**Background**

Glaziers set heavy panes on sites where a crane can't reach: under balconies, inside halls, behind scaffolding. A specialist maker of glazing equipment wants a battery-powered, walk-behind vacuum lifter for glass panels. It will be sold, hired out and repaired by dealers, about 200 a year.

**Goals**

- Carry 608 kg close in, and 150 kg at full reach, at least 2.0 m ahead of the front axle.
- Raise a pane's centre to at least 3.3 m.
- Pick up glass lying flat, set it upright or leaning back by up to 30°, and turn it between portrait and landscape.
- Move a pane sideways by at least 80 mm without steering.
- Travel at 5 km/h or more when empty, and at no more than 1 km/h with a pane.
- Works cost below 16,000 euros.

**Constraints**

- Without a pane, it passes a doorway 950 mm wide and 2,000 mm high.
- Ready to work, it weighs at most 1,100 kg. For weak floors it sheds at least 250 kg, in pieces of 30 kg or less.
- 24 V supply and a 1,200 W travel drive, which dealers already service. It recharges within 12 hours from a 230 V, 16 A site socket (IEC 60309).
- Outdoor use in rain and on rubble; a puncture must not stop it.
- EN 13155 applies. At the lowest permitted vacuum the grip holds twice the rated load at every angle. One leak must not drop the pane, and low vacuum must be heard.
- It stops reaching out before it tips.
- Dealers replace pumps, drives and electrical units with hand tools.

**Design reasoning**

**Where 608 kg can hang**

The pane decides the layout. It weighs 5.96 kN, hangs ahead of the front wheels and often reaches nearly to the floor against a wall. Support arms under it would have to be about 2 m long and stand where the glass goes, so I balance it from behind.

The boom's pivot could sit over the front axle. With the boom in, the pane is 1.78 m from the pivot, so it would pull with 608 × 1.78 = 1,080 kgm. I put the pivot 1,095 mm behind the axle instead. The boom then lies over the chassis, the cup faces stand 0.68 m ahead of the axle, and the pull falls to 415 kgm. The other layout would need some 580 kg more ballast and break the mass limit.

Twelve 20 mm steel plates of 24 kg hang 1.14 m behind the axle and give 334 kgm. The solid tail, 69 kg at 1.28 m, gives 88. Together they cancel the pane; frame and batteries behind the axle are the margin. The plates slide on pegs and come off by hand.

With the tail nearly light, the front axle carries 930 + 608 = 1,538 kg. I buy a 1,600 kg transaxle with motor, differential and brake, and foam-filled tyres rated 950 kg each. The tiller turns a close pair of rear wheels on a 35 mm kingpin. Two legs with rollers swing out to catch a sideways lean.

For the sideways correction, a slide at the head would push the pane forward; each 50 mm costs 30 kgm. I slide the frame on its axle instead: two ground 40 mm bars run in bushes in the keels, with 50 mm of travel each way. About 14 kN rests on them. They lie 135 mm behind the axle, one 160 mm above the other, so each also takes 12 kN level. That presses some 27 kN on the bushes in all. At a friction of 0.15 it needs 4.1 kN, and the actuator gives 6. Slid right over, the frame puts 57% of its load on one wheel. By my tally of 969 kg, one front wheel can carry (969 + 608) × 0.574 = 905 kg with the tail light, too much for a tyre rated 800. Larger cups and a stronger nose will add to that, so each front tyre, rim and half shaft is rated for 950 kg. That isn't enough with the full pane swung aside: it hangs 292 mm off the middle and adds 608 × 292 / 675 = 263 kg, which makes 1,168. The transaxle, too, has only 1,600 − 1,577 = 23 kg left for the heavier parts. Transaxle, front tyres and rims must all be ordered with higher ratings.

**Reach without a long boom**

Two metres of reach ask for at least 1,320 mm of extension; I give it 1,600. One actuator with that stroke, and the telescope unit's 200 mm of dead length, would be 1,800 mm long drawn in; the boom tube is 1,115. So 700 mm is powered, and 900 mm is pulled out by hand in steps of 300 and pinned.

The tubes are 110 × 6, 90 × 6 and 75 × 8, in S355. The hard case is the boom at 61° with everything out, because the pane is then back at 0.69 m from the axle and the full 608 kg is allowed. At the boom's mouth the pane bends the middle tube with 5.96 × 1.47 = 8.8 kNm. On 50 cm³ that is about 175 MPa, against a yield of 355. The weight of nose and head comes on top, and has to be worked out with the margin of EN 13155. The tube runs on acetal pads, shimmed to each measured boom.

In the same position the pane asks 5.96 × 1.79 = 10.7 kNm of the lift. The lift's arm has shrunk from 434 mm to 214, so each of two actuators needs 25 kN for the pane, and I estimate 29 with the boom's own weight. I choose 32 kN. Each turns on a 20 mm shoulder screw at 32,000 / (2 × 314) = 51 MPa. The lift board counts both actuators' pulses and keeps them in step.

**Turning the glass**

The head must tilt through 140°. An actuator acting on the head directly loses its leverage over that range, so it pushes a 265 mm lever, and a link carries the motion to horns on the head. With the pane's centre at the cup faces, pane and head need about 2.7 kNm. A pane 50 mm thick asks 5.96 × 0.025 = 0.15 kNm more. On an arm of at least 126 mm that is 22.6 kN. As the 2.7 kNm is an estimate, I order the actuator for 26 kN; the motor gives 32 × 5 / 6 = 26.7 on this lead. Past 70° forward the arm falls to 50 mm. A switch then keeps the boom at 30° or lower, so that the load hangs under the head.

Swivel and rotation are set by hand and locked by sprung pins. The yoke turns on a 45 mm spindle of 42CrMo4. At its shoulder, with a pane 50 mm thick, 5.96 kN × 212 mm gives 141 MPa. A loose dog stops the yoke just past half a turn each way and spares the hoses.

For a doorway the main bar is set level and swung alongside the boom. With the bar upright, the boom must be raised before the yoke swings aside, or the lower cups meet a tyre.

**Holding on**

Four 400 mm cups work in two circuits, each on a diagonal, so either pair still straddles the pane's centre. The column is two welded channels on a divider, which makes two 6.6 litre reservoirs without separate tanks. Each has its own pump, check valve, gauge and switch. The alarm sounds if vacuum falls below 0.60 bar or a lead breaks.

At that point a cup holds π × 178² × 0.060 = 5.97 kN. Upright glass hangs by friction. At 0.5, four cups hold 11.9 kN, which is exactly twice the load, and two cups just hold it once. Glass that overhangs by 27° is worse, because its weight also pulls it off the cups. It needs √5 = 2.24 times its weight in suction, so four cups hold 1.79 times the load there, and two only 0.9.

**Making 200 a year**

Castings would need patterns for every frame part, which 200 sets don't repay. Frame, boom and head are laser-cut plate, sawn tube and turned bosses, welded and then bored, so bearing seats come true after the heat. Covers are S235 sheet. Pins are turned 42CrMo4. The four large actuators share a motor and gears; ball screws of 5, 10 and 6 mm lead suit them to lift, telescope and tilt, though the telescope's must change to 8, as shown below.

Column, tail and keels are welded and bored separately while they still fit the mill, then joined. Bushes, pumps, axle and steering follow, then deck, battery case and wheels, boom and tubes, head and cups, and last the ballast. The deck's side covers come off with the lift actuators in place, to reach the pumps; each pump's front screw is turned through the battery case, with the battery out.

Vacuum runs in two steel pipes along the boom and on in spiral hoses to the yoke. The tilt cable lies in conduit, with a loop as slack for the hand extension. The stop button and a hold-to-run key on the pendant cut a contactor that feeds all five actuators; pumps and alarm stay live. Ten 16 mm holes drain the tub.

A 400 N spring on the kingpin lifts the tail before it is weightless. That opens a switch, which stops the boom.

**Check against the brief**

- 608 kg close in: missed, because the grip falls short and, with the pane swung aside, a front wheel is overloaded and the joint between extension and nose is too weak for a proof load. Once all three are changed, it is to be tested under a proof load.
- 150 kg at reach: the cups get to 2.28 m. I expect the overload switch to trip at about 151 kg, so its setting is to be tested on every machine. Larger cups and a stronger nose may shorten the full reach; at 2.0 m, 151 × 2.28 / 2.0 = 172 kg is allowed.
- Height: met, 3.71 m with all tubes out.
- Flat glass: met on the floor for panes up to an estimated 151 × 2.28 / 1.48 = 233 kg, with the boom no higher than 10°. Missed at full load on the floor: the cups get down there only with well over a metre of extension, about 1.48 m ahead of the axle, where 608 kg would tip the machine. Would the buyer accept lifting such panes off trestles some 0.7 m high, where they clear the tyres and the 0.52 m high battery case? Leaning back 30°: met from −10° upward, missed at the lowest −16°, where it is 24°. The tilt must go back to −46°, with its linkage worked out again.
- Portrait and landscape: met, by hand. Sideways: 100 mm from end to end, to be tested at full load.
- Speed: met, 6 km/h empty at the motor's rating and 0.5 km/h with a pane.
- Doorway: met, 840 mm over the tyres and 1.80 m high with the boom level and drawn in.
- Mass: specified at 930 kg. My tally gives 969, so it is to be weighed; both are within the limit.
- Shedding weight: met, 293 kg in 24 kg plates.
- 24 V and 1,200 W: met. Charging: 105 Ah at 12 A is 8.8 hours plus the taper, to be tested.
- EN 13155: missed at the nose joint, and in the grip at full load. With the glass overhanging by 27°, both the double load and the leak of one circuit are covered only up to 544 kg. Upright, the grip sits on the limit, and wet glass may be worse than 0.5. The cups must seal at a radius of 190 mm, since 178 × √(608 / 544) = 188, or more if tests on wet glass ask it; the folded yoke must still clear the battery case. The rest of the standard is to be tested.
- Low-vacuum alarm, rain, rubble and tipping stop: to be tested. With the legs folded, the lowest parts, the drain plugs, are 131 mm off the ground; swung out, the legs' rollers clear it by only some 29. Punctures: met by the foam filling.
- Dealer repair: met; these units are held by screws, and their leads end in plugs or on screw terminals. The machine must be jacked up for the transaxle, a battery lifted out for a pump, and the lift actuators and deck taken off for the contactor.
- Cost: not costed; it must be added up against the 16,000 euros before release. The shared actuator motor, the bought transaxle, the column as reservoir and the absence of castings serve it.

Two more weak spots remain. Pushing the full load out at the top with the extension out asks an estimated 17 kN of the telescope. It is rated 16 and reaches 18 only at its current limit, so its screw must change from 10 mm lead to 8, for 16 × 10 / 8 = 20 kN. And with the full pane swung aside, I estimate 345 MPa at the toe of the weld between extension and nose, just under the yield of S355, so that joint is to be proof-loaded too. At 1.25 times the load it would yield, at 431 MPa, so it must first be made stronger, with the margin that EN 13155 asks.

The model that follows doesn't have the stronger joint, the larger cups, the further tilt, the higher axle and wheel ratings or the new telescope screw yet. I hold its release until all five and the middle tube's strength are worked out, the cost is added up and the buyer has answered on the flat panes.

design.py (build123d, millimetres) builds the pieces and their assembly, and ends with product, the parts list, where each made piece names the folder of its shop programs. Its other words: bodies: what moves as one, the first standing still; joins: how the copies of a body hold; joints: a tree, each at 0 in the pose drawn; stops: copies that meet at the end of a range; loops: pins that close a linkage; couples: gears, screws, belts and cables; followers: pushed along until they touch; rolls: how it runs on the floor; cables: drawn only; order: each copy with the way it comes from, and how far; show: about six seconds of the product at work; along: threaded on before the wire is fixed; pushed: stays until it is moved on; bends: pressed aside as the other moves; yearly: how many are made in a year; spec: the ratings, loads, sizes and flows of such a product; drives: what moves each axis; tools: tool points with their payload; harnesses: wires and cables with their ends, holds and runs, cut to length. Part 1 of 5:

FILE: design.py
"""Walk-behind glazing robot, 608 kg. x: to the machine's right, y: forward, z: up; origin on the floor under the front axle."""
from functools import cache
from math import asin, cos, degrees, pi, radians, sin, sqrt, tan

from build123d import *


LIFT, TELESCOPE, TILT, LEVER_LEAN = 14.5, 290, 29, 20
LIFT_RANGE, TILT_RANGE, SHIFT, STEER = (-16, 61), (-40, 100), 50, 80

# ---- Fits
RUN, END_PLAY, TIGHT, BUSH_PRESS = 0.04, 0.5, 0.02, 0.05  # off a running pin; beside an eye; on a bearing; a bush over its H7 seat
CLEAR = {3: 3.2, 4: 4.5, 5: 5.5, 6: 6.6, 8: 9, 10: 11, 12: 13.5}
PITCH = {3: 0.5, 4: 0.7, 5: 0.8, 6: 1, 8: 1.25, 10: 1.5, 12: 1.75, 13.16: 1.337, 16: 1.5, 20: 2.5, 22: 1.5, 24: 2, 25: 1.5}
COARSE = PITCH | {16: 2}  # M16 is fine on the index plungers and coarse on screws
G14, EYE_HOLE = 13.16, 16.25  # G1/4 to ISO 228; holes for the actuators' 16 mm bolts
SMALL_EYE_HOLE, INDEX_HOLE, DOG_HOLE, WELD_NUT_HOLE, RIVET_NUT_D, WELD_GAP = 8.2, 10.5, 7.5, 8, 9, 0.4
STUB_PILOT, PILOT_PLAY, WELD_BEVEL = 20, 0.2, 7  # a pin that is welded on stands in a drilled hole and is bevelled for its seam
CORNER, BEND_R, WALL_R = 2, 3, 10  # a hollow section's corner, in walls; inside radii of 3 and 8 mm sheet

# ---- Wheels: 16 x 6.50-8 tyres, bolts on a 100 circle round a 60 pilot
WHEEL_R, TYRE_W, RIM_R, RIM_T, BOLT_CIRCLE, PILOT = 210, 165, 101, 4, 100, 60
FRONT_X, REAR_X, KINGPIN_Y, TREAD_BLOCKS = 337.5, 112, -1262, 40

# ---- Frame
FLOOR_Z, FLOOR_T, TUB_TOP, WALL_T, DECK_T = 135, 12, 277, 8, 3
TUB_X, TUB_FRONT, TUB_CORNER, TUB_TAPER = 235, -235, -754, 30
TUB_Z = FLOOR_Z + FLOOR_T
TUB_H = TUB_TOP - TUB_Z
KEEL_X, KEEL_T, KEEL_REAR, KEEL_NOSE, KEEL_TOP = 125.5, 25, -798, -98, 388
KEEL_IN, KEEL_OUT = KEEL_X - KEEL_T / 2, KEEL_X + KEEL_T / 2
PIVOT_Y, PIVOT_Z, LEAN, PIVOT_D = -1095, 1090, 15, 30
COLUMN_W, COLUMN_D, COLUMN_T, COLUMN_R, COLUMN_TOP, DIVIDER_T = 100, 180, 6, 12, 34, 8
COLUMN_FOOT = -(PIVOT_Z - TUB_Z) / cos(radians(LEAN))
PIVOT_BOSS_D, PIVOT_BOSS_L, CAP_T = 50, 105, 6
DRAINS = [(x, -842) for x in (-24, 24)]  # one under each vacuum chamber
PORT_X, PORT_H, PORT_BORE = 27, 14, 8
HOSE_PORT, GAUGE_PORT, SWITCH_PORT, PUMP_PORT = -110, -168, -910, -965  # along the column from the pivot
TAIL_Z, TAIL_H, TAIL_END, TAIL_BORE = 570, 200, -1508, 50
FOOT_Y, FOOT_Z, FOOT_T, FOOT_RISE = -591, 362, 10, 4  # the lift actuators' lower pins
LUG_GRIP, FOOT_GRIP, FOOT_WASHER_T = 70, 50, 2  # each bolt's shoulder is longer than its fork and washers, so that it floats
LIFT_PIN_D, LIFT_BUSH, SADDLE_GRIP = 20, (23, 20), 60  # shoulder screws in bushed eyes, with no thread in a shear plane
DECK_TABS, DECK_SCREW_Y, DECK_SEAM, DECK_SLOT = ((214, -523), (214, -684)), (-450, -778), KEEL_OUT - 4, (150, 110)
WEIGHT_X, WEIGHT_T, WEIGHTS, PEG_D, PEG_HOLE, PEG_SLOT = 90, 20, 6, 30, 31, 38
PEGS = ((-954, 540), (-1392, 576))
PUMP_X, PUMP_Y, PUMP_FEET, LEG_WALL_Y = 182, -432, 172, -324
RAIN_HOLE_D, RAIN_HOLES = 16, ((40, -280), (40, -690), (68, -824), (PUMP_X, -280), (PUMP_X, -545))  # on each side; they drain every bay of the tub
CONTACTOR_AT, CONTACTOR_FEET, CONTACTOR_STUDS = (-72, -520), ((0, -35), (0, 35)), ((0, -15), (0, 15))
HOSE_HOLE, HOSE_HOLE_D, CABLE_WAY, CABLE_WAY_Z = (-640, 205), 44, (186, 54, 20), 200
CLIP_PLATE_AT, CONDUIT_D, CONDUIT_PITCH = (42, -475), 14, 36

# ---- Side shift and axle
BAR_Y, BAR_Z, BAR_D, SPIGOT_D = -135, (190, 350), 40, 25
CARRIER_X, CARRIER_T = KEEL_OUT + 2 + SHIFT, 15
AXLE_BOLTS = [(y, WHEEL_R + z) for y in (-50, 50) for z in (-33, 40)]
HOOD_SCREWS = ((-188, 365), (65, 320))
MOTOR_Y, MOTOR_Z = -5, 358
SHIFT_Y, SHIFT_Z, SHIFT_PINS, SHIFT_TAB_T = -125, 270, (-92, 168), 10
SHELF_T, CONTROLLER_AT, CONTROLLER_FEET = 6, (40, -168), (156, 90)

# ---- Covers
CASE_X, CASE_FRONT, CASE_REAR, CASE_TOP, CASE_T, COVER_T = 340, -238, -426, 520, 3, 2
CASE_Y, CASE_D = (CASE_FRONT + CASE_REAR) / 2, CASE_FRONT - CASE_REAR
CASE_SCREWS = [(s * KEEL_X, y) for s in (-1, 1) for y in (-280, -385)]
ISOLATOR_Z, LID_SCREW_Z, LID_LIP, GROMMET_D, FLOOR_GROMMET_D, FLOOR_GROMMET_Y = 445, 506, 24, 25, 34, -270
FUSE_Y, FUSE_FEET = -345, ((-18, -30), (18, -30))
BATTERY, BATTERY_X, POLES, MAT_T, FOAM_T = (306, 168, 208), 182, (120, 45), 5, 32
HOOD_X, HOOD_REAR, HOOD_TOP, HOOD_FRONT, HOOD_LOW, HOOD_R = CARRIER_X + CARRIER_T, -228, 490, 135, 150, 235
GUARD_R, GUARD_W, GUARD_FROM, GUARD_ARC = 222, 148, 58, 97

# ---- Steering
KINGPIN_D, POST, POST_Z, STEER_TUBE_D, STEER_TUBE_Z = 35, 50, (180, 425), 55, (455, 708)
THRUST_Z, KINGPIN_PILOT = STEER_TUBE_Z[0] - 12, (25, 40)
LOAD_SPRING_D, LOAD_SPRING_L = 45, 10.5  # its pocket in the steering tube
TILLER_Z, TILLER_H, TILLER_T, TILLER_BOLT_Z, KINGPIN_TOP = 712, 68, 6, 742, 818
TILLER_SEAT, TILLER_HOLE, TIE_D, STOP_LUG_T = 25, 10.2, 16, 15
GRIP_Y, GRIP_Z, GRIP_BOLTS = -1690, 998, (20, 55)
SENSE_Z, SENSE_Y, SENSE_T, SENSE_SCREWS, SENSE_SET = 805, -1241, 6, ((-20, 905), (20, 905)), 5
HUB_X, HUB_L, HUB_BORE, HUB_BEARING = 52, 80, 42, (25, 47, 12)

# ---- Support legs
LEG_AT, LEG_CANT, LEG_TUBE, LEG_L, LEG_NOSE, LEG_LOCK_R, HANDLE_AT = (282, -350, 180), 12, 50, 445, 26, 42, 345
ROLLER_D, ROLLER_L, ROLLER_SEAM, SECTOR_SCREWS = 90, 65, 2, ((-14, -78), (14, -78))
LEG_T, LEG_PIN_D, KNUCKLE_L = 5, 25, 100

# ---- Boom: u along it from the pivot, w above the pivot
BOOM_W, BOOM_TUBE, BOOM_T, BOOM_U = 150, 110, 6, (-125, 990)
BOOM_TOP, CHEEK_X, CHEEK_T = BOOM_W + BOOM_TUBE / 2, BOOM_TUBE / 2, 10
INNER_TUBE, INNER_T, INNER_U, HOT_CORNER = 90, 6, (-115, 1038), 1.5  # seamless and hot-finished, as is the extension, which has 1.5 mm of play a side
EXTENSION_TUBE, EXTENSION_T, EXTENSION_U, EXTENSION_STEP, EXTENSION_BOLT_U = 75, 8, (-100, INNER_U[1] + 10), 300, 1019  # room for a 7 mm fillet
PAD, PAD_T, PAD_U, PAD_SCREWS, KEEPER_T = 66, 3, 938, (-42, 42), 3
BUTTON, BUTTON_U, BUTTON_RELIEF, BUTTON_H = (68, 46, 4), -92, (34, 0.8), 9.5
COLLAR_U, COLLAR_L, COLLAR_T, FORK_W = 1016, 40, 8, LUG_GRIP - 1
MOUTH_BAR, MOUTH_BAR_U = 25, 960
SHIM_T = 0.8  # with tubes of nominal size; each boom is measured and shimmed to 0.4 of play
LIFT_PIN, SADDLE_X, SADDLE_T, EYE_U = (420, 165), KEEL_OUT + 19, 40, 290
SADDLE_FLAT_X = KEEL_X - 25  # from here outward the saddle's underside clears the barrel of a lift actuator that is drawn right in
TELE_PIN, TELE_LUG_U, ANCHOR_FRONT = (120, 45), 1020, 16
FLAG_W, FLAG_T, BUTTON_HOLE, CLIP_HOLE_D = 32, 6, 16, 3.5
BOLT_HEAD, BOLT_HOLE, EXTENSION_HOLE = 20, 16.5, 20  # tube rests on tube, and the bolt stays free
PIPE_X, PIPE_W, PIPE_D, PIPE_T, PIPE_U, PIPE_STAYS = 22, 224, 12, 2, (-22, 870), (0, 710, 835)
VALVE_SCREWS, VALVE_BAR_U, VALVE_TRAVEL = ((-39, -56), (39, -56)), -98, 12
GRIP_SWITCH_U, GRIP_PORT_X, GRIP_FEET, GRIP_LEAD_D, LEAD_CLIPS = -61, 6, ((0, -7), (0, 7)), 4.3, ((72, 176), (72, 10))
BOOM_CLIPS, BOOM_CLIP_W, NOSE_CLIPS, NOSE_CLIP_W, LEAD_D, CLIP_REACH, CLIP_FOOT = (350, 680, 890), 100, (410, 680), 322, 6.5, 17, 3.2
HOLDER_AT, HOLDER_W, HOLDER_D, HOLDER_L, HOLDER_T = (183, -30, 20), 66, 26, 165, 3

# ---- Nose, tilt linkage and head, with the telescope in
TILT_REAR, LEVER_PIVOT, HEAD_PIVOT, NOSE_PIN_D = (354, 335), (1168, 111), (1356, 76), 25
LEVER_L, LEVER_X, LINK_ARM, HORN_R, HORN_LEAN, LINK_T, SMALL_PIN_D = 265, 35, 110, 95, -6, 25, 20
LINK_BOSS_D, LINK_BOSS_L = 35, 2 * (LEVER_X - END_PLAY)
ADJUSTER_U, NOSE_HUB_D, NOSE_HUB_BORE, NOSE_HUB_L, NUT_PIN_D = 60, 40, 26, 106, 5
BULKHEAD_H, BULKHEAD_T, REBATE_H, REBATE_D, REBATE_R = 120, 40, 46, 25, 4
ADJUSTER_T, ADJUSTER_LUG_T, NOSE_REAR = 25, 20, 1002
ADJUST, SLOT_PLAY, STUD_HOLE, LINK_BALL = 3, 0.2, 14.5, (35, 12, 29, 16)  # travel each way; the link's spherical bearing: seat, its width, ball, its width
JAW_Z, JAW_T, SWIVEL_Y, BLOCK = 55, 12, 130, 70
SWIVEL_LOCK_R, SWIVEL_HOLE, INDEX_R, INDEX_T = 65, 16.25, 84, 12
SMALL_LOCK, LARGE_LOCK = (16, 10, 6), (24, 16, 12)  # index plungers: thread, pin, travel
HUB_Y, HUB_T, DISC_D, DISC_T, SPIN_LOCK_R = 237, 50, 220, 8, 100  # swung aside, the level main bar passes the head's bolts
SPINDLE_D, SPINDLE_COLLAR, SPINDLE_FILLET, SPINDLE_PILOT, YOKE_FLANGE = 45, 62, 2.5, 12, 2.5
HUB_FACE, HUB_SINK = 60, 1
ROTATION, DOG_ANGLE, DOG_R, DOG_D, DOG_GRIP, DOG_HEAD, TOOTH_W = 182, 115, 121, 10, 16, 16, 16  # the yoke's stop, just past half a turn each way
DOG_TRAVEL = round(ROTATION - 180 + degrees(asin((TOOTH_W + DOG_HEAD) / 2 / DOG_R)), 1)  # degrees each way

# ---- Yoke
MAIN_BAR, MAIN_L, CROSS_BAR, CROSS_L = 50, 1620, 45, 960
SLEEVE_T, SLEEVE_PLAY = 4, 1  # play on each side of the bar, until the knob draws the far wall against it
MAIN_T, CROSS_T, CROSS_STEP, CUP_STEP = 5, 5, 150, 100
CROSS_Z, CUP_X, CUP_D, CUP_FACE, CUP_PORT, CUP_RIBS = 632, 430, 400, HUB_Y + 185, 90, range(160, 20, -20)
BOSS_HOLE, CUP_CHANNELS, CUP_HOSE_D = 16, 8, 8
MAIN_Y = HUB_Y + HUB_T / 2
CROSS_Y = MAIN_Y + MAIN_BAR / 2 + SLEEVE_PLAY + SLEEVE_T + CROSS_BAR / 2
TEE_Z, TEE_SCREW_Y, BAR_STOP_Z, PANE = 170, 8, MAIN_L / 2 - 20, (1900, 10, 2860)

# ---- Actuators: pin to pin drawn in, stroke, size against the large model
LIFT_UNIT, TELE_UNIT, TILT_UNIT, SHIFT_UNIT = (770, 500, 1), (900, 700, 1), (654.5, 420, 1), (210, 100, 0.7)  # the tilt's range ends on its end switches
EYE_W, RAM_ROD, RAM_SCREW = 23.5, 30, 22
LIFT_EYE, LEVER_EYE, BOLT_EYE, SHIFT_EYE = (40, LIFT_BUSH[0]), (40, SMALL_PIN_D + 0.2), (32, EYE_HOLE), (22, SMALL_EYE_HOLE)  # outside, hole

# ---- Control box: x to the left, y up the column, z out of its front
BOX_W, BOX_H, BOX_D, BOX_WALL, BOX_FOOT, BOX_PLATE_T = 160, 315, 122, 3, -620, 6
BOX_SCREWS = [(x, y) for x in (-56, 56) for y in (14, BOX_H - 14)]
BOX_POSTS = [(x, y) for x in (-73, 73) for y in (7, BOX_H - 7)]
BOARD_Z, BOARD_T = 10, 1.6
LIFT_BOARD, LIFT_BOARD_Y = (140, 160), 115
LIFT_BOARD_HOLES = [(x, y) for x in (-65, 65) for y in (-75, 75)] + [(0, 22), (-24, -68)]
AXIS_BOARD, AXIS_BOARD_Y, AXIS_BOARD_X = (44, 80), 242, (-48, 0, 48)
AXIS_BOARD_HOLES = [(-17, -35), (17, 35)]
LOW_GLANDS = {"overload": (-60, 62, 5), "vacuum right": (-40, 62, 5.2), "imbalance right": (-20, 62, 5), "enable": (0, 62, 5),
              "imbalance left": (20, 62, 5), "vacuum left": (40, 62, 5.2), "feed": (24, 20, 7), "charger": (44, 20, 7), "lift right": (-52, 96, 8),
              "pump right": (-22, 88, 6), "shift": (0, 88, 6.5), "pump left": (22, 88, 6), "lift left": (52, 96, 8), "supply": (-4, 22, 16.5), "coil": (60, 62, 5)}
TOP_GLANDS = {"telescope": (-48, 72, 6.5), "tilt": (48, 72, 6.5), "grip": (62, 48, GRIP_LEAD_D)}
SOCKETS = {name: f"J{k}" for k, name in enumerate([*(g for g in LOW_GLANDS if g != "shift"), "minus", "stop", "lid", "pendant", "zone", "axis 1", "axis 2", "axis 3", "grip"], 1)}
STOP_AT, LID_DEVICES = (16, 96), {"lamp": (50, 262), "buzzer": (50, 180), "meter": (0, 225), "pendant": (-24, 285)}
PANEL_T, CHARGER_AT, CHARGER_FEET, INLET_AT, INLET_FEET = 4, (140, -455), (76, 166), (135, -590), (48, 48)
PLUG_END = 62
EARTH_AT = (193, -566)


def turn(angle, r=1):
    return r * cos(radians(angle)), r * sin(radians(angle))


def column_y(z, face):
    """Where the column's front (face 1) or rear (-1) lies at height z."""
    return PIVOT_Y + (PIVOT_Z - z) * tan(radians(LEAN)) + face * COLUMN_D / 2 / cos(radians(LEAN))


def taper_y(x):
    """The tub's slanted rear wall."""
    return TUB_CORNER - (TUB_X - x) * tan(radians(TUB_TAPER))


# ---- Frames of the links
X, Y, Z = Vector(1, 0, 0), Vector(0, 1, 0), Vector(0, 0, 1)
SIDES = (-1, 1)


def at(x, y, z, up=Z, across=None):
    """A place whose z runs along up and whose x runs along across."""
    return Location(Plane((x, y, z), across or (Y if abs(up.X) > 0.9 else X - up * up.X), up))


def side(x, t=0, y=0, z=0):
    """For a plate drawn in side view, t thick about x."""
    return at(x - t / 2, y, z, X)


def front(y, x=0, z=0):
    """For a plate drawn as seen from behind, with its front face at y."""
    return at(x, y, z, -Y)


def spot(frame, x=0, y=0, z=0):
    return (frame * Pos(x, y, z)).position


def way(frame, v):
    return spot(frame, *v) - spot(frame)


def strut(a, b, pin):
    """From pin a toward pin b: the frame at a, and the distance."""
    return Location(Plane(a, pin, b - a)), (b - a).length


WORLD = Location()
COLUMN = Pos(0, PIVOT_Y, PIVOT_Z) * Rot(LEAN, 0, 0)
BOOM = Pos(0, PIVOT_Y, PIVOT_Z) * Rot(LIFT, 0, 0)
NOSE = BOOM * Pos(0, TELESCOPE, 0)
LEVER = NOSE * Pos(0, *LEVER_PIVOT) * Rot(-LEVER_LEAN, 0, 0)
HEAD = NOSE * Pos(0, *HEAD_PIVOT) * Rot(-TILT, 0, 0)
HORN = turn(90 - HORN_LEAN, HORN_R)
LINK, LINK_L = strut(spot(LEVER, z=LINK_ARM), spot(HEAD, 0, *HORN), X)
BOX = COLUMN * at(0, COLUMN_D / 2 + BOX_PLATE_T, BOX_FOOT, Y, -X)
PANEL = COLUMN * Pos(-BOX_W / 2 - 3 - PANEL_T, 0, 0)
CHARGER, INLET, EARTH = (PANEL * at(0, *p, -X, -Y) for p in (CHARGER_AT, INLET_AT, EARTH_AT))
HOLDER = BOOM * Pos(*HOLDER_AT) * Rot(45, 0, 0)
GRIP = Pos(0, GRIP_Y, GRIP_Z)
CONTROLLER = Pos(*CONTROLLER_AT, KEEL_TOP + SHELF_T)
LEGS = [Pos(s * LEG_AT[0], *LEG_AT[1:]) * Rot(0, s * LEG_CANT, 0) for s in SIDES]
FRONT_WHEELS = [at(s * FRONT_X, 0, WHEEL_R, s * X) for s in SIDES]
REAR_WHEELS = [at(s * REAR_X, KINGPIN_Y, WHEEL_R, s * X) for s in SIDES]
STUBS = [at(0, KINGPIN_Y, WHEEL_R, s * X) for s in SIDES]
CUPS = [HEAD * at(s * CUP_X, CROSS_Y, t * CROSS_Z, Y, -t * X) for t in (1, -1) for s in SIDES]
FOUR_WALLS = [Pos(0, 0, BOOM_W) * Rot(0, a, 0) for a in (0, 90, 180, 270)]
LIFTS = [strut(Vector(s * KEEL_X, FOOT_Y, FOOT_Z), spot(BOOM, s * KEEL_X, *LIFT_PIN), X) for s in SIDES]
TELES = [strut(spot(BOOM, 0, *TELE_PIN), spot(NOSE, 0, TELE_LUG_U, TELE_PIN[1]), X)]
TILTS = [strut(spot(NOSE, 0, *TILT_REAR), spot(LEVER, z=LEVER_L), -X)]
SHIFTS = [strut(*(Vector(x, SHIFT_Y, SHIFT_Z) for x in SHIFT_PINS), Z)]


def ports(level, face, out=0):
    return [COLUMN * at(s * PORT_X, face * (COLUMN_D / 2 + out), level, face * Y) for s in SIDES]


def grid(w, h):
    return [(s * w / 2, t * h / 2) for s in SIDES for t in SIDES]


def circle_of(n, d, start=0):
    return [turn(start + 360 * k / n, d / 2) for k in range(n)]


# ---- Sketches and features
def outline(*corners):
    """A face through corners (x, y) or (x, y, radius)."""
    points, ends, edges = [Vector(*c[:2]) for c in corners], [], []
    for k, (p, c) in enumerate(zip(points, corners)):
        a, b = (points[k - 1] - p).normalized(), (points[(k + 1) % len(points)] - p).normalized()
        r, half = c[2] if len(c) > 2 else 0, radians(a.get_angle(b)) / 2
        ends.append((p + a * (r / tan(half)), p + (a + b).normalized() * (r / sin(half) - r), p + b * (r / tan(half))) if r else (p,))
    for before, here in zip(ends[-1:] + ends, ends):
        if (here[0] - before[-1]).length > 1e-5:
            edges.append(Edge.make_line(before[-1], here[0]))
        if len(here) > 1:
            edges.append(Edge.make_three_point_arc(*here))
    return Face(Wire(edges))


def both(*half):
    """The corners of an outline that is symmetric about x = 0."""
    return [*half, *((-c[0], *c[1:]) for c in reversed(half))]


def oblong(x0, x1, y0, y1, r=0):
    return outline((x0, y0, r), (x1, y0, r), (x1, y1, r), (x0, y1, r))


def centred(w, h, r=0):
    return oblong(-w / 2, w / 2, -h / 2, h / 2, r)


def strip(line, t, r):
    """The section of a sheet t thick that lies to the left of line and bends left, with inside radius r."""
    p = [Vector(*c) for c in line]
    n = [Z.cross((b - a).normalized()) for a, b in zip(p, p[1:])]
    inner = [q + (a + b) * (t / (1 + a.dot(b))) for q, a, b in zip(p, n[:1] + n, n + n[-1:])]
    bent = lambda row, radius: [(q.X, q.Y, radius if 0 < k < len(row) - 1 else 0) for k, q in enumerate(row)]
    return outline(*bent(p, r + t), *bent(inner[::-1], r))


def pad(sketch, z0, z1, on=WORLD, mode=Mode.ADD):
    """Extrudes a sketch from z0 to z1 of a place."""
    extrude(on * Pos(0, 0, z0) * sketch, z1 - z0, dir=way(on, Z), mode=mode)


def pocket(sketch, z0, z1, on=WORLD):
    pad(sketch, z0, z1, on, Mode.SUBTRACT)


def rounds(d, z0, z1, *places, on=WORLD, mode=Mode.ADD):
    discs = [on * Pos(x, y, z0) * Face(Wire.make_circle(d / 2)) for x, y in places or [(0, 0)]]
    extrude(discs, z1 - z0, dir=way(on, Z), mode=mode)


def holes(d, *places, on=WORLD, span=(-2000, 2000)):
    rounds(d, *span, *places, on=on, mode=Mode.SUBTRACT)


def spin(*corners, on=WORLD, mode=Mode.ADD):
    """Revolves corners (radius, z) about the z of a place."""
    revolve(on * Rot(90, 0, 0) * outline(*corners), Axis(spot(on), way(on, Z)), mode=mode)


def tapped(d, depth, on):
    """A blind thread into the face at a place, with its core hole and the drill's point."""
    core, floor = round(d - COARSE[d], 1) / 2, depth + 3 * COARSE[d]
    spin((0, 0), (d / 2, 0), (d / 2, -depth), (core, -depth), (core, -floor), (0, -floor - core / tan(radians(59))), on=on, mode=Mode.SUBTRACT)


def drilled(d, depth, on):
    """A blind hole into the face at a place, with the drill's point."""
    spin((0, 0), (d / 2, 0), (d / 2, -depth), (0, -depth - d / 2 / tan(radians(59))), on=on, mode=Mode.SUBTRACT)


def seats(d, depth, z0, z1):
    """An H7 seat with a lead-in at each end of a bore."""
    for mouth in (at(0, 0, z1), at(0, 0, z0, -Z)):
        spin((0, 0), (d / 2 + 0.5, 0), (d / 2, -0.5), (d / 2, -depth), (0, -depth), on=mouth, mode=Mode.SUBTRACT)


def hexagon(flats):
    return outline(*circle_of(6, flats / cos(pi / 6)))


def tube(w, h, wall, r, z0, z1, on=WORLD):
    """A length of hollow section."""
    pad(centred(w, h, r), z0, z1, on)
    pocket(centred(w - 2 * wall, h - 2 * wall, r - wall), z0, z1, on)


def square_tube(size, wall, z0, z1, on=WORLD, corner=CORNER):
    tube(size, size, wall, corner * wall, z0, z1, on)


def shaft(*steps, start=0, bore=0, lead=0.8):
    """Turns steps (diameter, up to z), with a lead-in at both ends and at both mouths of the bore."""
    wall, z = [], start
    for d, to in steps:
        wall, z = wall + [(d / 2, z), (d / 2, to)], to
    r0, r1, r = wall[0][0], wall[-1][0], bore / 2
    inside = [(r + 0.5, z), (r, z - 0.5), (r, start + 0.5), (r + 0.5, start)] if bore else [(0, z), (0, start)]
    spin((r0 - lead, start), (r0, start + lead), *wall[1:-1], (r1, z - lead), (r1 - lead, z), *inside)


def weld_foot(d, z, pilot, length):
    """Bevels the collar d that stands on z, and adds a pilot under it."""
    r = (pilot - PILOT_PLAY) / 2
    spin((d / 2 - WELD_BEVEL, z), (d / 2 + 1, z), (d / 2 + 1, z + WELD_BEVEL + 1), mode=Mode.SUBTRACT)
    spin((0, z), (r, z), (r, z - length + 1), (r - 1, z - length), (0, z - length))


ALONG = at(0, 0, 0, Y)  # z of this place runs forward


# ======== Frame, welded ========
def plain_plate(w, h, t, r=0):
    with BuildPart() as plate:
        pad(centred(w, h, r), 0, t)
    return plate.part


def sleeve(d, bore, length):
    with BuildPart() as boss:
        shaft((d, length), bore=bore, lead=0.5)
    return boss.part


def make_floor_plate():
    with BuildPart() as floor:
        tongue = COLUMN_W / 2 + 8
        pad(outline(*both((tongue, column_y(TUB_Z, -1) - 8, 10), (tongue, taper_y(tongue) - 3), (TUB_X, TUB_CORNER - 3, 18), (TUB_X, TUB_FRONT))), 0, FLOOR_T)
        holes(6, *[(s * PUMP_X, PUMP_Y + t * PUMP_FEET / 2) for s in SIDES for t in SIDES])
        holes(5, *CONTACTOR_FEET, on=Pos(*CONTACTOR_AT))
        holes(G14, *DRAINS)
        holes(RAIN_HOLE_D, *[(s * x, y) for s in SIDES for x, y in RAIN_HOLES])
    return floor.part


def make_keel():
    with BuildPart() as keel:
        throat, jaw, back = SHIFT_Y - 35, 33, CASE_FRONT + 10
        pad(outline((KEEL_REAR, TUB_Z), (KEEL_NOSE, TUB_Z, 20), (KEEL_NOSE, SHIFT_Z - jaw, 5), (throat, SHIFT_Z - jaw, 13), (throat, SHIFT_Z + jaw, 13),
                    (KEEL_NOSE, SHIFT_Z + jaw, 5), (KEEL_NOSE, KEEL_TOP, 8), (back, KEEL_TOP), (back, TUB_TOP, 8), (KEEL_REAR, TUB_TOP)), 0, KEEL_T)
        holes(BAR_D + 4, *[(BAR_Y, z) for z in BAR_Z])  # H7 bush seats
        holes(HOSE_HOLE_D, HOSE_HOLE)
        for d, y in ((8, CASE_SCREWS[0][1]), (8, CASE_SCREWS[1][1]), (6, DECK_SCREW_Y[0]), (6, DECK_SCREW_Y[1]), (5, FOOT_Y + 36)):
            tapped(d, 16, at(y, TUB_TOP, KEEL_T / 2, Y))
    return keel.part


TUB_WALL_LINE = ((COLUMN_W / 2 + 4, taper_y(COLUMN_W / 2 + 4)), (TUB_X, TUB_CORNER), (TUB_X, TUB_FRONT))


def make_tub_wall():
    with BuildPart() as wall:
        pad(strip(TUB_WALL_LINE, WALL_T, WALL_R), -TUB_H / 2, TUB_H / 2)
    return wall.part


def make_middle_wall():
    with BuildPart() as wall:
        pad(oblong(-KEEL_IN, KEEL_IN, TUB_Z, TUB_TOP), 0, 10)
        pocket(centred(*CABLE_WAY), 0, 10, Pos(0, CABLE_WAY_Z))
    return wall.part


def make_corner_wall():
    """One closes the tub's corner; another, behind the leg's jaws, props the tub's side against the keel"""
    return plain_plate(TUB_X - WALL_T - KEEL_OUT, TUB_H, 10)


def make_cross_rib():
    return plain_plate(72, TUB_H, 10)


def make_deck_tab():
    with BuildPart() as tab:
        pad(centred(2 * (TUB_X - WALL_T - DECK_TABS[0][0]), 30), 0, 8)
        holes(6)
    return tab.part


def make_foot_lug():
    with BuildPart() as lug:
        r = (LIFT_PIN_D + SLOT_PLAY) / 2
        pad(outline(*both((28, TUB_TOP - FOOT_Z - 45), (28, -25), (19, 22.5, 20))), 0, FOOT_T)
        pocket(oblong(-r, r, -r, r + FOOT_RISE, r), 0, FOOT_T)  # an actuator that lags rises off its switch
    return lug.part


def column_line(hand):
    return [(hand * x, hand * y) for x, y in ((DIVIDER_T / 2, -COLUMN_D / 2), (COLUMN_W / 2, -COLUMN_D / 2), (COLUMN_W / 2, COLUMN_D / 2), (DIVIDER_T / 2, COLUMN_D / 2))]


def foot_z(y):
    """The floor, in the column's leaning frame."""
    return COLUMN_FOOT - y * tan(radians(LEAN))


def column_cuts():
    """In side view: what goes below the floor, square across flanges and bends, and the hole for the pivot boss."""
    half, web, far = COLUMN_D / 2, COLUMN_D / 2 - COLUMN_R - 1, COLUMN_D
    return [outline((-far, foot_z(-half)), (-web, foot_z(-half)), (8 - web, foot_z(8 - web)), (web, foot_z(web)), (far, foot_z(web)), (far, foot_z(far)), (-far, foot_z(far))),
            Face(Wire.make_circle((PIVOT_BOSS_D + WELD_GAP) / 2))]


def column_half(hand):
    """A channel that is welded airtight, all from outside, to divider, floor and its own cap: one vacuum chamber of 6.6 litres."""
    with BuildPart() as half:
        pad(strip(column_line(hand), COLUMN_T, COLUMN_R - COLUMN_T), foot_z(COLUMN_D / 2), COLUMN_TOP)
        for sketch in column_cuts():
            pocket(sketch, -COLUMN_W, COLUMN_W, side(0))
        for level, face in ((HOSE_PORT, -1), (GAUGE_PORT, -1), (SWITCH_PORT, 1), (PUMP_PORT, 1)):
            holes(PORT_BORE, (hand * PORT_X, 0), on=at(0, 0, level, face * Y), span=(0, COLUMN_D))
    return half.part


def make_left_column():
    return column_half(-1)


def make_right_column():
    return column_half(1)


def make_divider():
    """Welded on both faces to floor and pivot boss while it stands free; it rises between the two caps, so the chambers share no dry joint"""
    with BuildPart() as divider:
        half, lid = COLUMN_D / 2, COLUMN_TOP + CAP_T
        pad(outline((-half, foot_z(-half)), (half, foot_z(half)), *both((half, lid), (half - CAP_T, lid + CAP_T))), 0, DIVIDER_T)
        holes(PIVOT_BOSS_D + WELD_GAP)
    return divider.part


def make_column_cap():
    with BuildPart() as cap:
        x, y = (COLUMN_W - COLUMN_T) / 2, (COLUMN_D - COLUMN_T) / 2
        pad(outline((DIVIDER_T / 2, -y), (x, -y, 9), (x, y, 9), (DIVIDER_T / 2, y)), 0, CAP_T)
    return cap.part


def bush_housing(d, bore, length, seat, depth):
    with BuildPart() as housing:
        shaft((d, length), lead=0.5)
        holes(bore)
        seats(seat, depth, 0, length)
    return housing.part


def make_pivot_boss():
    return bush_housing(PIVOT_BOSS_D, PIVOT_D + 2, PIVOT_BOSS_L, PIVOT_D + 4, 25)


def make_port_boss():
    with BuildPart() as boss:
        shaft((22, PORT_H), lead=0.5)
        holes(G14)
    return boss.part


TAIL_ROOT = column_y(TAIL_Z, -1)


def make_tail_beam():
    """Solid, 69 kg: the fixed part of the counterweight."""
    with BuildPart() as beam:
        pad(centred(COLUMN_W, TAIL_H, COLUMN_R), TAIL_END, TAIL_ROOT + 40, ALONG)
        split(bisect_by=Plane((0, TAIL_ROOT, 0), z_dir=(0, *turn(180 + LEAN))))
        holes(TAIL_BORE, (0, KINGPIN_Y))
    return beam.part


def make_steering_tube():
    with BuildPart() as head:
        length = STEER_TUBE_Z[1] - STEER_TUBE_Z[0]
        shaft((STEER_TUBE_D, TAIL_Z - TAIL_H / 2 - STEER_TUBE_Z[0]), (TAIL_BORE - PILOT_PLAY, length))  # the tail stands on its collar
        holes(KINGPIN_D + 2)
        holes(LOAD_SPRING_D, span=(0, LOAD_SPRING_L))
        seats(KINGPIN_D + 4, 30, LOAD_SPRING_L, length)
    return head.part


def make_steering_stop():
    """Its two rear edges meet the lug on the post at full lock"""
    with BuildPart() as stop:
        edge = lambda r: tuple(Vector(*turn(STEER - 90, r)) + Vector(*turn(STEER, STOP_LUG_T / 2 + 0.2)))[:2]
        pad(outline(*both((16, 36), (36, 16), edge(36), edge(62), (36, 70, 10))), 0, 12)
    return stop.part


def make_weight_peg():
    with BuildPart() as peg:
        collar = WEIGHT_X - COLUMN_W / 2
        length = collar + WEIGHTS * WEIGHT_T - 1
        shaft((45, collar), (PEG_D, length), lead=1)
        tapped(12, 26, Pos(0, 0, length))
    return peg.part


def make_clip_plate():
    """Behind the right weights, so that no screw pierces the vacuum chamber"""
    with BuildPart() as plate:
        pad(centred(24, CONDUIT_PITCH + 24, 4), 0, 8)
        holes(5, *[(0, s * CONDUIT_PITCH / 2) for s in SIDES])
    return plate.part


def make_sensor_shelf():
    with BuildPart() as shelf:
        pad(outline(*both((30, KINGPIN_Y - 34, 10), (30, column_y(SENSE_Z + SENSE_T, -1)))), 0, SENSE_T)
        holes(24, (0, KINGPIN_Y))
    return shelf.part


def make_sensor_web():
    with BuildPart() as web:
        low = SENSE_Z + SENSE_T
        pad(outline((SENSE_Y, low), (column_y(low, -1), low), (column_y(855, -1), 855), (-1190, 855, 30), (-1226, 917, 8), (SENSE_Y, 917)), 0, SENSE_T)
    return web.part


def make_sensor_plate():
    with BuildPart() as plate:
        pad(outline(*both((30, SENSE_Z + SENSE_T), (30, 920, 6))), 0, SENSE_T)
        for x, z in SENSE_SCREWS:  # slots, in which the switch is set to the kingpin
            pocket(centred(6, 6 + 2 * SENSE_SET, 3), 0, SENSE_T, Pos(x, z))
    return plate.part


def make_shift_tab():
    with BuildPart() as tab:
        x = SHIFT_PINS[0]
        pad(outline((-KEEL_IN, -225), (x + 12, -225), (x + 12, SHIFT_Y + 17, 8), (-KEEL_IN, SHIFT_Y + 17, 8)), 0, SHIFT_TAB_T)
        holes(SMALL_EYE_HOLE, (x, SHIFT_Y))
    return tab.part


def make_controller_shelf():
    with BuildPart() as shelf:
        pad(outline((-KEEL_X, -135), (-50, -135, 10), (-50, -226), (KEEL_OUT - 6, -226), (KEEL_OUT - 6, -110), (-KEEL_X, -110)), 0, SHELF_T)
        holes(5, *[(CONTROLLER_AT[0] + x, CONTROLLER_AT[1] + y) for x, y in grid(*CONTROLLER_FEET)])
    return shelf.part


def make_box_plate():
    with BuildPart() as plate:
        pad(oblong(-BOX_W / 2, BOX_W / 2 + 3, 0, BOX_H), 0, BOX_PLATE_T)
        holes(5, *BOX_SCREWS)
    return plate.part


PANEL_LINE, PANEL_SPAN = ((PANEL_T, -640), (PANEL_T, -345), (-38, -328)), (78, 208)
PANEL_HOLES = ((-358, -100), (-358, -186), (-630, -198))


def make_charger_panel():
    with BuildPart() as panel:
        pad(strip(PANEL_LINE, PANEL_T, PANEL_T), -PANEL_SPAN[1], -PANEL_SPAN[0])
        for (out, level), feet in ((CHARGER_AT, CHARGER_FEET), (INLET_AT, INLET_FEET)):
            holes(4, *[(level + b, a - out) for a, b in grid(*feet)], on=side(0))
        holes(4, (EARTH_AT[1], -EARTH_AT[0]), *PANEL_HOLES, on=side(0))
    return panel.part


# ======== Weights and covers ========
def make_weight():
    with BuildPart() as weight:
        pad(outline((-1500, 451, 12), (-1075, 451, 110), (-1000, 365, 60), (-972, 288, 10), (-806, 288, 12), (-903, 660, 12), (-1500, 660, 12)), 0, WEIGHT_T)
        pocket(oblong(-1276, -1134, 613, 640, 13.5), 0, WEIGHT_T)  # hand slot
        holes(PEG_HOLE, PEGS[0])
        pocket(centred(PEG_SLOT, PEG_HOLE, PEG_HOLE / 2), 0, WEIGHT_T, Pos(*PEGS[1]))  # a slot, for the scatter of welded pegs
    return weight.part


def make_weight_cap():
    with BuildPart() as cap:
        spin((6.5, 0), (21, 0), (21, 7), (19, 9), (13.5, 9), (6.5, 2))  # seat for ISO 10642 M12
    return cap.part


DECK_SCREWS = [(s * KEEL_X, y) for s in SIDES for y in DECK_SCREW_Y]
COVER_SCREWS = [(s * x, y) for s in SIDES for x, y in DECK_TABS]
SLOT_Y = column_y(TUB_TOP, 1) + 3


def make_deck():
    with BuildPart() as deck:
        gap, slot, notch = COLUMN_W / 2 + 3, DECK_SLOT[0] / 2, KEEL_X - 25
        pad(outline(*both((slot, SLOT_Y + DECK_SLOT[1], 12), (slot, SLOT_Y, 8), (gap, SLOT_Y, 3), (gap, taper_y(gap), 2), (DECK_SEAM, taper_y(DECK_SEAM)), (DECK_SEAM, FOOT_Y - 31),
                          (notch, FOOT_Y - 31, 3), (notch, FOOT_Y + 46, 3), (DECK_SEAM, FOOT_Y + 46), (DECK_SEAM, CASE_REAR - 1))), 0, DECK_T)
        holes(CLEAR[6], *DECK_SCREWS)
    return deck.part


def make_pump_cover():
    """The deck's side, which comes off with the lift actuator in place."""
    with BuildPart() as cover:
        seam, notch = DECK_SEAM + 0.5, KEEL_X + 25
        pad(outline((seam, taper_y(seam)), (TUB_X, TUB_CORNER, 18), (TUB_X, CASE_REAR - 1, 2), (seam, CASE_REAR - 1), (seam, FOOT_Y + 46), (notch, FOOT_Y + 46, 3),
                    (notch, FOOT_Y - 31, 3), (seam, FOOT_Y - 31)), 0, DECK_T)
        holes(CLEAR[6], *DECK_TABS)
    return cover.part


def make_case_floor():
    with BuildPart() as floor:
        pad(oblong(-CASE_X + CASE_T, CASE_X - CASE_T, CASE_REAR + CASE_T, CASE_FRONT - CASE_T, 4), 0, CASE_T)
        holes(CLEAR[8], *CASE_SCREWS)
        holes(FLOOR_GROMMET_D, (0, FLOOR_GROMMET_Y))
        holes(WELD_NUT_HOLE, *[(x, FUSE_Y + y) for x, y in FUSE_FEET])
        holes(16, *[(s * PUMP_X, PUMP_Y + PUMP_FEET / 2) for s in SIDES])  # for the key of a pump's front screw
    return floor.part


CASE_WALL_LINE = ((-CASE_X + 1.5, -CASE_D / 2), (CASE_X, -CASE_D / 2), (CASE_X, CASE_D / 2 - CASE_T))


def make_case_wall():
    """One long side and one end. The large hole takes the isolator at the rear and a grommet in front."""
    with BuildPart() as wall:
        pad(strip(CASE_WALL_LINE, CASE_T, BEND_R), TUB_TOP, CASE_TOP - 1.2)
        holes(GROMMET_D, (0, ISOLATOR_Z), on=front(0))
        holes(RIVET_NUT_D, (0, LID_SCREW_Z), on=front(0))
    return wall.part


LID_X, LID_Y, LID_R = CASE_X + COVER_T + 1, CASE_D / 2 + COVER_T + END_PLAY, 2


def make_case_lid():
    with BuildPart() as lid:
        bend = LID_R + COVER_T
        for half, other, on in ((LID_Y, LID_X, side(0)), (LID_X, LID_Y, front(0))):
            pad(strip(((-half, LID_LIP), (-half, 0), (half, 0), (half, LID_LIP)), COVER_T, LID_R), bend + 1 - other, other - bend - 1, on)
        holes(CLEAR[6], (0, CASE_TOP + COVER_T - LID_SCREW_Z), on=front(0))
    return lid.part


def make_battery_stop():
    """Keeps a battery off the fuse block"""
    return plain_plate(120, 18, CASE_T)


def make_battery_mat():
    with BuildPart() as mat:
        pad(centred(BATTERY[0] - 6, BATTERY[1], 5), 0, MAT_T)
        holes(24, *grid(2 * (BATTERY_X - KEEL_X), CASE_SCREWS[0][1] - CASE_SCREWS[1][1]))
        holes(44)
    return mat.part


def make_battery_pad():
    """Foam under the lid, drawn free; squeezed to 30, it holds a battery down"""
    return plain_plate(80, 40, FOAM_T, 5)


HOOD_LINE = ((HOOD_FRONT, HOOD_LOW), (HOOD_FRONT, HOOD_TOP), (HOOD_REAR, HOOD_TOP))


def make_hood_skin():
    with BuildPart() as skin:
        pad(strip(HOOD_LINE, COVER_T, HOOD_R - COVER_T), -HOOD_X, HOOD_X)
    return skin.part


def make_hood_side():
    with BuildPart() as cheek:
        slot = lambda y, half, top, r: ((y - half, HOOD_LOW), (y - half, top, r), (y + half, top, r), (y + half, HOOD_LOW))
        pad(outline((HOOD_REAR, HOOD_LOW, 4), *slot(BAR_Y, 21, BAR_Z[1] + 21, 21), *slot(0, 66, 268, 12), (HOOD_FRONT, HOOD_LOW),
                    (HOOD_FRONT, HOOD_TOP, HOOD_R), (HOOD_REAR, HOOD_TOP)), 0, COVER_T)
        holes(CLEAR[6], *HOOD_SCREWS)
    return cheek.part


def make_mudguard():
    with BuildPart() as guard:
        revolve(Rot(90, 0, 0) * oblong(GUARD_R, GUARD_R + COVER_T, 0, GUARD_W), Axis.Z, GUARD_ARC)
    return guard.part


# ======== Axle carrier
def make_carrier_plate():
    with BuildPart() as plate:
        pad(outline((-205, 155, 10), (-31, 155, 3), (-31, WHEEL_R + 31, 31), (31, WHEEL_R + 31, 31), (31, 155, 3), (90, 155, 10), (90, 345, 20),
                    (-100, 390, 20), (-205, 390, 10)), 0, CARRIER_T)
        holes(SPIGOT_D, *[(BAR_Y, z) for z in BAR_Z])
        holes(CLEAR[12], *AXLE_BOLTS)
        holes(6, *HOOD_SCREWS)
    return plate.part


def make_carrier_tab():
    with BuildPart() as tab:
        root = CARRIER_X - SHIFT_PINS[1]
        pad(outline((root, -18), (root, 18), (-12, 18, 10), (-12, -18, 10)), 0, SHIFT_TAB_T)
        holes(SMALL_EYE_HOLE)
    return tab.part


def make_guide_bar():
    with BuildPart() as bar:
        spigot, length = CARRIER_T - 1, 2 * (CARRIER_X + CARRIER_T - 1)
        shaft((SPIGOT_D - RUN, spigot), (BAR_D - RUN, length - spigot), (SPIGOT_D - RUN, length))
        for end in (at(0, 0, length), at(0, 0, 0, -Z)):
            tapped(12, 24, end)
    return bar.part


# ======== Steering ========
def make_kingpin():
    with BuildPart() as pin:
        collar = POST - 2
        shaft((collar, THRUST_Z), (KINGPIN_D - RUN, TILLER_Z), (TILLER_SEAT - RUN, TILLER_Z + TILLER_H), (20, KINGPIN_TOP), start=POST_Z[1])
        weld_foot(collar, POST_Z[1], *KINGPIN_PILOT)
        holes(TILLER_HOLE, (0, TILLER_BOLT_Z), on=side(0))
    return pin.part


def make_steering_post():
    with BuildPart() as post:
        pad(centred(POST, POST), *POST_Z)
        drilled(KINGPIN_PILOT[0], KINGPIN_PILOT[1] + 2, Pos(0, 0, POST_Z[1]))
        holes(STUB_PILOT, (0, WHEEL_R), on=side(0))
    return post.part


def make_steering_lug():
    with BuildPart() as lug:
        pad(outline((-POST / 2, 377), (-POST / 2, 422), (-32, 429), (-32, 467), (-62, 467, 3), (-62, 422, 10), (-38, 377)), 0, STOP_LUG_T)
    return lug.part


def make_stub_axle():
    with BuildPart() as stub:
        end = HUB_X + HUB_L
        shaft((40, 40), (31, HUB_X), (HUB_BEARING[0], end + 2), (16, end + 7), (20, end + 30), start=POST / 2, lead=1.6)
        weld_foot(40, POST / 2, STUB_PILOT, 20)
    return stub.part


def make_rear_hub():
    with BuildPart() as hub:
        end = HUB_X + HUB_L
        shaft((66, REAR_X - 14), (128, REAR_X), (PILOT - 0.1, end), start=HUB_X)
        holes(HUB_BORE)
        seats(HUB_BEARING[1] - TIGHT, HUB_BEARING[2], HUB_X, end)
        holes(12, *circle_of(5, BOLT_CIRCLE))
    return hub.part


def make_hub_spacer():
    return sleeve(31, 25.5, HUB_L - 2 * HUB_BEARING[2])


def make_tiller_hub():
    with BuildPart() as hub:
        pad(centred(POST, POST), 0, TILLER_H)
        holes(TILLER_SEAT)
        holes(TILLER_HOLE, (0, TILLER_BOLT_Z - TILLER_Z), on=side(0))
    return hub.part


TILLER_TIES = ((-1440, 765), (-1560, 972), (-1315, 774))


def make_tiller_plate():
    with BuildPart() as plate:
        nose, top = KINGPIN_Y + 36, TILLER_Z + TILLER_H
        pad(outline((nose, TILLER_Z, 4), (nose, top, 4), (-1424, top, 95), (-1512, GRIP_Z + 33, 200), (GRIP_Y, GRIP_Z + 33, 3), (GRIP_Y, GRIP_Z - 33, 3),
                    (-1585, GRIP_Z - 33, 135), (-1492, TILLER_Z, 165)), 0, TILLER_T)
        holes(CLEAR[10], (KINGPIN_Y, TILLER_BOLT_Z))
        holes(CLEAR[8], *[(GRIP_Y + y, GRIP_Z) for y in GRIP_BOLTS])
    return plate.part


def make_tiller_tie():
    with BuildPart() as tie:
        rounds(TIE_D, 0, POST)
    return tie.part


# ======== Support legs: x outward, the folded leg along -y
def wall_x(z):
    """The tub's side, at height z of a leg's leaning frame."""
    return (TUB_X - LEG_AT[0] - z * sin(radians(LEG_CANT))) / cos(radians(LEG_CANT))


LEG_UPPER_Z, LEG_LOWER_Z = LEG_TUBE / 2 + 6 + END_PLAY, -LEG_TUBE / 2 - 12


def make_upper_leg_jaw():
    with BuildPart() as jaw:
        root = wall_x(LEG_UPPER_Z)
        pad(outline((root, -42), (62, -24, 18), (62, 24, 18), (root, 42)), 0, 12)
        holes(LEG_PIN_D)
        holes(16, (LEG_LOCK_R, 0))
    return jaw.part


def make_lower_leg_jaw():
    with BuildPart() as jaw:
        root = wall_x(LEG_LOWER_Z)
        pad(outline((root, -42), (30, -26, 18), (30, 26, 18), (root, 42)), 0, 12)
        holes(LEG_PIN_D)
    return jaw.part


def make_leg_knuckle():
    """The leg's solid root, which bears on the pin over its whole height; the tube is bevelled and butt-welded to it"""
    with BuildPart() as knuckle:
        pad(centred(LEG_TUBE, LEG_TUBE, 2), -KNUCKLE_L, LEG_NOSE, ALONG)
        holes(LEG_PIN_D)
        for x, y in SECTOR_SCREWS:
            tapped(6, 12, Pos(x, y, LEG_TUBE / 2))
    return knuckle.part


def make_leg_tube():
    with BuildPart() as leg:
        square_tube(LEG_TUBE, LEG_T, -LEG_L, -KNUCKLE_L, ALONG, HOT_CORNER)
    return leg.part

def make_leg_sector():
    """Two holes for the lock, and two ears that stop against the tub."""
    with BuildPart() as sector:
        ear = -wall_x(LEG_TUBE / 2) - 0.2
        pad(outline((-ear, -58), (-25, -58, 4), (-25, -90, 5), (25, -90, 5), (25, -56, 8), (56, -25, 20), (56, ear, 10), (22, ear), (-22, 18, 10), (-22, -25, 10), (-ear, -44)), 0, 6)
        holes(LEG_PIN_D + 0.5)
        holes(CLEAR[6], *SECTOR_SCREWS)
        holes(INDEX_HOLE, (LEG_LOCK_R, 0), (0, -LEG_LOCK_R))
    return sector.part


def make_roller_stub():
    with BuildPart() as stub:
        shaft((58, 8), (25, 8 + ROLLER_L - 9.5))
        tapped(10, 18, Pos(0, 0, 8 + ROLLER_L - 9.5))
    return stub.part


def make_leg_roller():
    with BuildPart() as roller:
        shaft((ROLLER_D, ROLLER_L), bore=25.25, lead=5)
        holes(32, span=(ROLLER_L - 10, ROLLER_L))
        spin(*[(ROLLER_D / 2 + u * ROLLER_SEAM, (ROLLER_L + v * ROLLER_SEAM) / 2) for u, v in ((-1, -1), (1, -1), (1, 1), (-1, 1))], mode=Mode.SUBTRACT)
    return roller.part


HANDLE_D, HANDLE_RISE, HANDLE_R, HANDLE_BEND, HANDLE_END = 12, 45, 50, 30, 40
HANDLE_TIP = Pos(0, HANDLE_R, HANDLE_RISE) * Rot(-HANDLE_BEND, 0, 0) * Pos(0, -HANDLE_R, HANDLE_END)


def make_leg_handle():
    with BuildPart() as handle:
        with BuildLine(Plane.YZ):
            rise = Line((0, 0), (0, HANDLE_RISE))
            bend = JernArc(rise @ 1, Z, HANDLE_R, -HANDLE_BEND)
            Line(bend @ 1, spot(HANDLE_TIP))
        with BuildSketch():
            Circle(HANDLE_D / 2)
        sweep()
    return handle.part


# ======== Boom ========
def make_boom_tube():
    with BuildPart() as boom:
        square_tube(BOOM_TUBE, BOOM_T, *BOOM_U, ALONG)
        for a in (0, 90, 180, 270):
            holes(CLEAR[5], *[(0, PAD_U + u) for u in PAD_SCREWS], on=Rot(0, a, 0), span=(0, BOOM_TUBE))
        holes(5, *VALVE_SCREWS, span=(0, BOOM_TUBE))
        holes(5, *[(u, BOOM_CLIP_W + CLIP_REACH - BOOM_W) for u in BOOM_CLIPS], on=side(0), span=(-BOOM_TUBE, 0))
        holes(5, LEAD_CLIPS[0], on=side(0, z=-BOOM_W), span=(-BOOM_TUBE, 0))
    return boom.part


def make_boom_cap():
    return plain_plate(BOOM_TUBE - 2, BOOM_TUBE - 2, 5, CORNER * BOOM_T - 1)


def make_mouth_bar():
    """Across the boom's underside, where the lower pad bears."""
    return plain_plate(MOUTH_BAR, MOUTH_BAR, BOOM_TUBE - 2 * CORNER * BOOM_T)


def make_cheek():
    with BuildPart() as cheek:
        pad(outline((-68, 144, 12), (-68, -128, 72), (307, 122, 8), (307, 144, 8)), 0, CHEEK_T)
        holes(PIVOT_D)
        holes(EYE_HOLE, TELE_PIN)
        holes(8, (0, FLAG_W))
        holes(5, LEAD_CLIPS[1])
    return cheek.part


def make_anchor_block():
    """A fork in one piece between two cheeks, so that the actuator's bolt is only sheared"""
    with BuildPart() as block:
        pad(outline(*both((KEEL_T / 2 + 1, -20, 2), (KEEL_T / 2 + 1, 16, 3), (CHEEK_X, 16), (CHEEK_X, -37))), 0, SADDLE_T)
        for s in SIDES:
            holes(EYE_HOLE, on=at(0, 0, ANCHOR_FRONT, s * X), span=(0, CHEEK_X))
    return block.part


SADDLE_SEAT = SADDLE_X + 1 - SADDLE_GRIP  # a bolt tightens on its shoulder, and leaves the fork free


def make_saddle():
    """Lies across the boom; each end is a fork for a lift rod."""
    with BuildPart() as saddle:
        w, half = LIFT_PIN[1], BOOM_TUBE / 2 + 0.5
        pad(outline(*both((half, BOOM_TOP, 6), (half, 112), (SADDLE_FLAT_X, w - 22, 6), (KEEL_IN - 1, w - 22, 5), (KEEL_IN - 1, w + 24, 6), (KEEL_OUT + 1, w + 24, 6), (KEEL_OUT + 1, w - 22, 3),
                          (SADDLE_X, w - 22, 3), (SADDLE_X, BOOM_TOP + 12, 22))), 0, SADDLE_T)
        for s in SIDES:
            seat = at(s * SADDLE_SEAT, w, SADDLE_T / 2, s * X)
            holes(LIFT_PIN_D, on=seat, span=(0, SADDLE_GRIP))
            tapped(16, 26, seat)
    return saddle.part


def make_lifting_eye():
    with BuildPart() as eye:
        pad(outline(*both((45, BOOM_TOP), (29, 300, 34))), 0, 12)
        holes(42, (0, 266))
        holes(PIPE_D + WELD_GAP, (-PIPE_X, PIPE_W), (PIPE_X, PIPE_W))
    return eye.part


STAY_HOLE, STAY_HOLE_W = 12, BOOM_TOP + 13


def make_pipe_stay():
    with BuildPart() as stay:
        pad(outline(*both((38, BOOM_TOP), (38, PIPE_W + 13, 10))), 0, 6)
        holes(PIPE_D + WELD_GAP, (-PIPE_X, PIPE_W), (PIPE_X, PIPE_W))
        holes(STAY_HOLE, (0, STAY_HOLE_W))  # for the grip switch's lead
    return stay.part


def make_vacuum_pipe():
    with BuildPart() as pipe:
        rounds(PIPE_D, *PIPE_U)
        holes(PIPE_D - 2 * PIPE_T)
    return pipe.part


def make_valve_lug():
    with BuildPart() as lug:
        pad(outline(*both((20, BOOM_TOP - PIPE_W), (20, 20, 16))), 0, 12)
        holes(16)
    return lug.part


def make_holder_arm():
    return plain_plate(HOLDER_AT[0] + HOLDER_W / 2 - 8 - CHEEK_X - CHEEK_T, 30, 8)


HOLDER_LINE = ((-HOLDER_W / 2, HOLDER_D), (-HOLDER_W / 2, 0), (HOLDER_W / 2, 0), (HOLDER_W / 2, HOLDER_D))
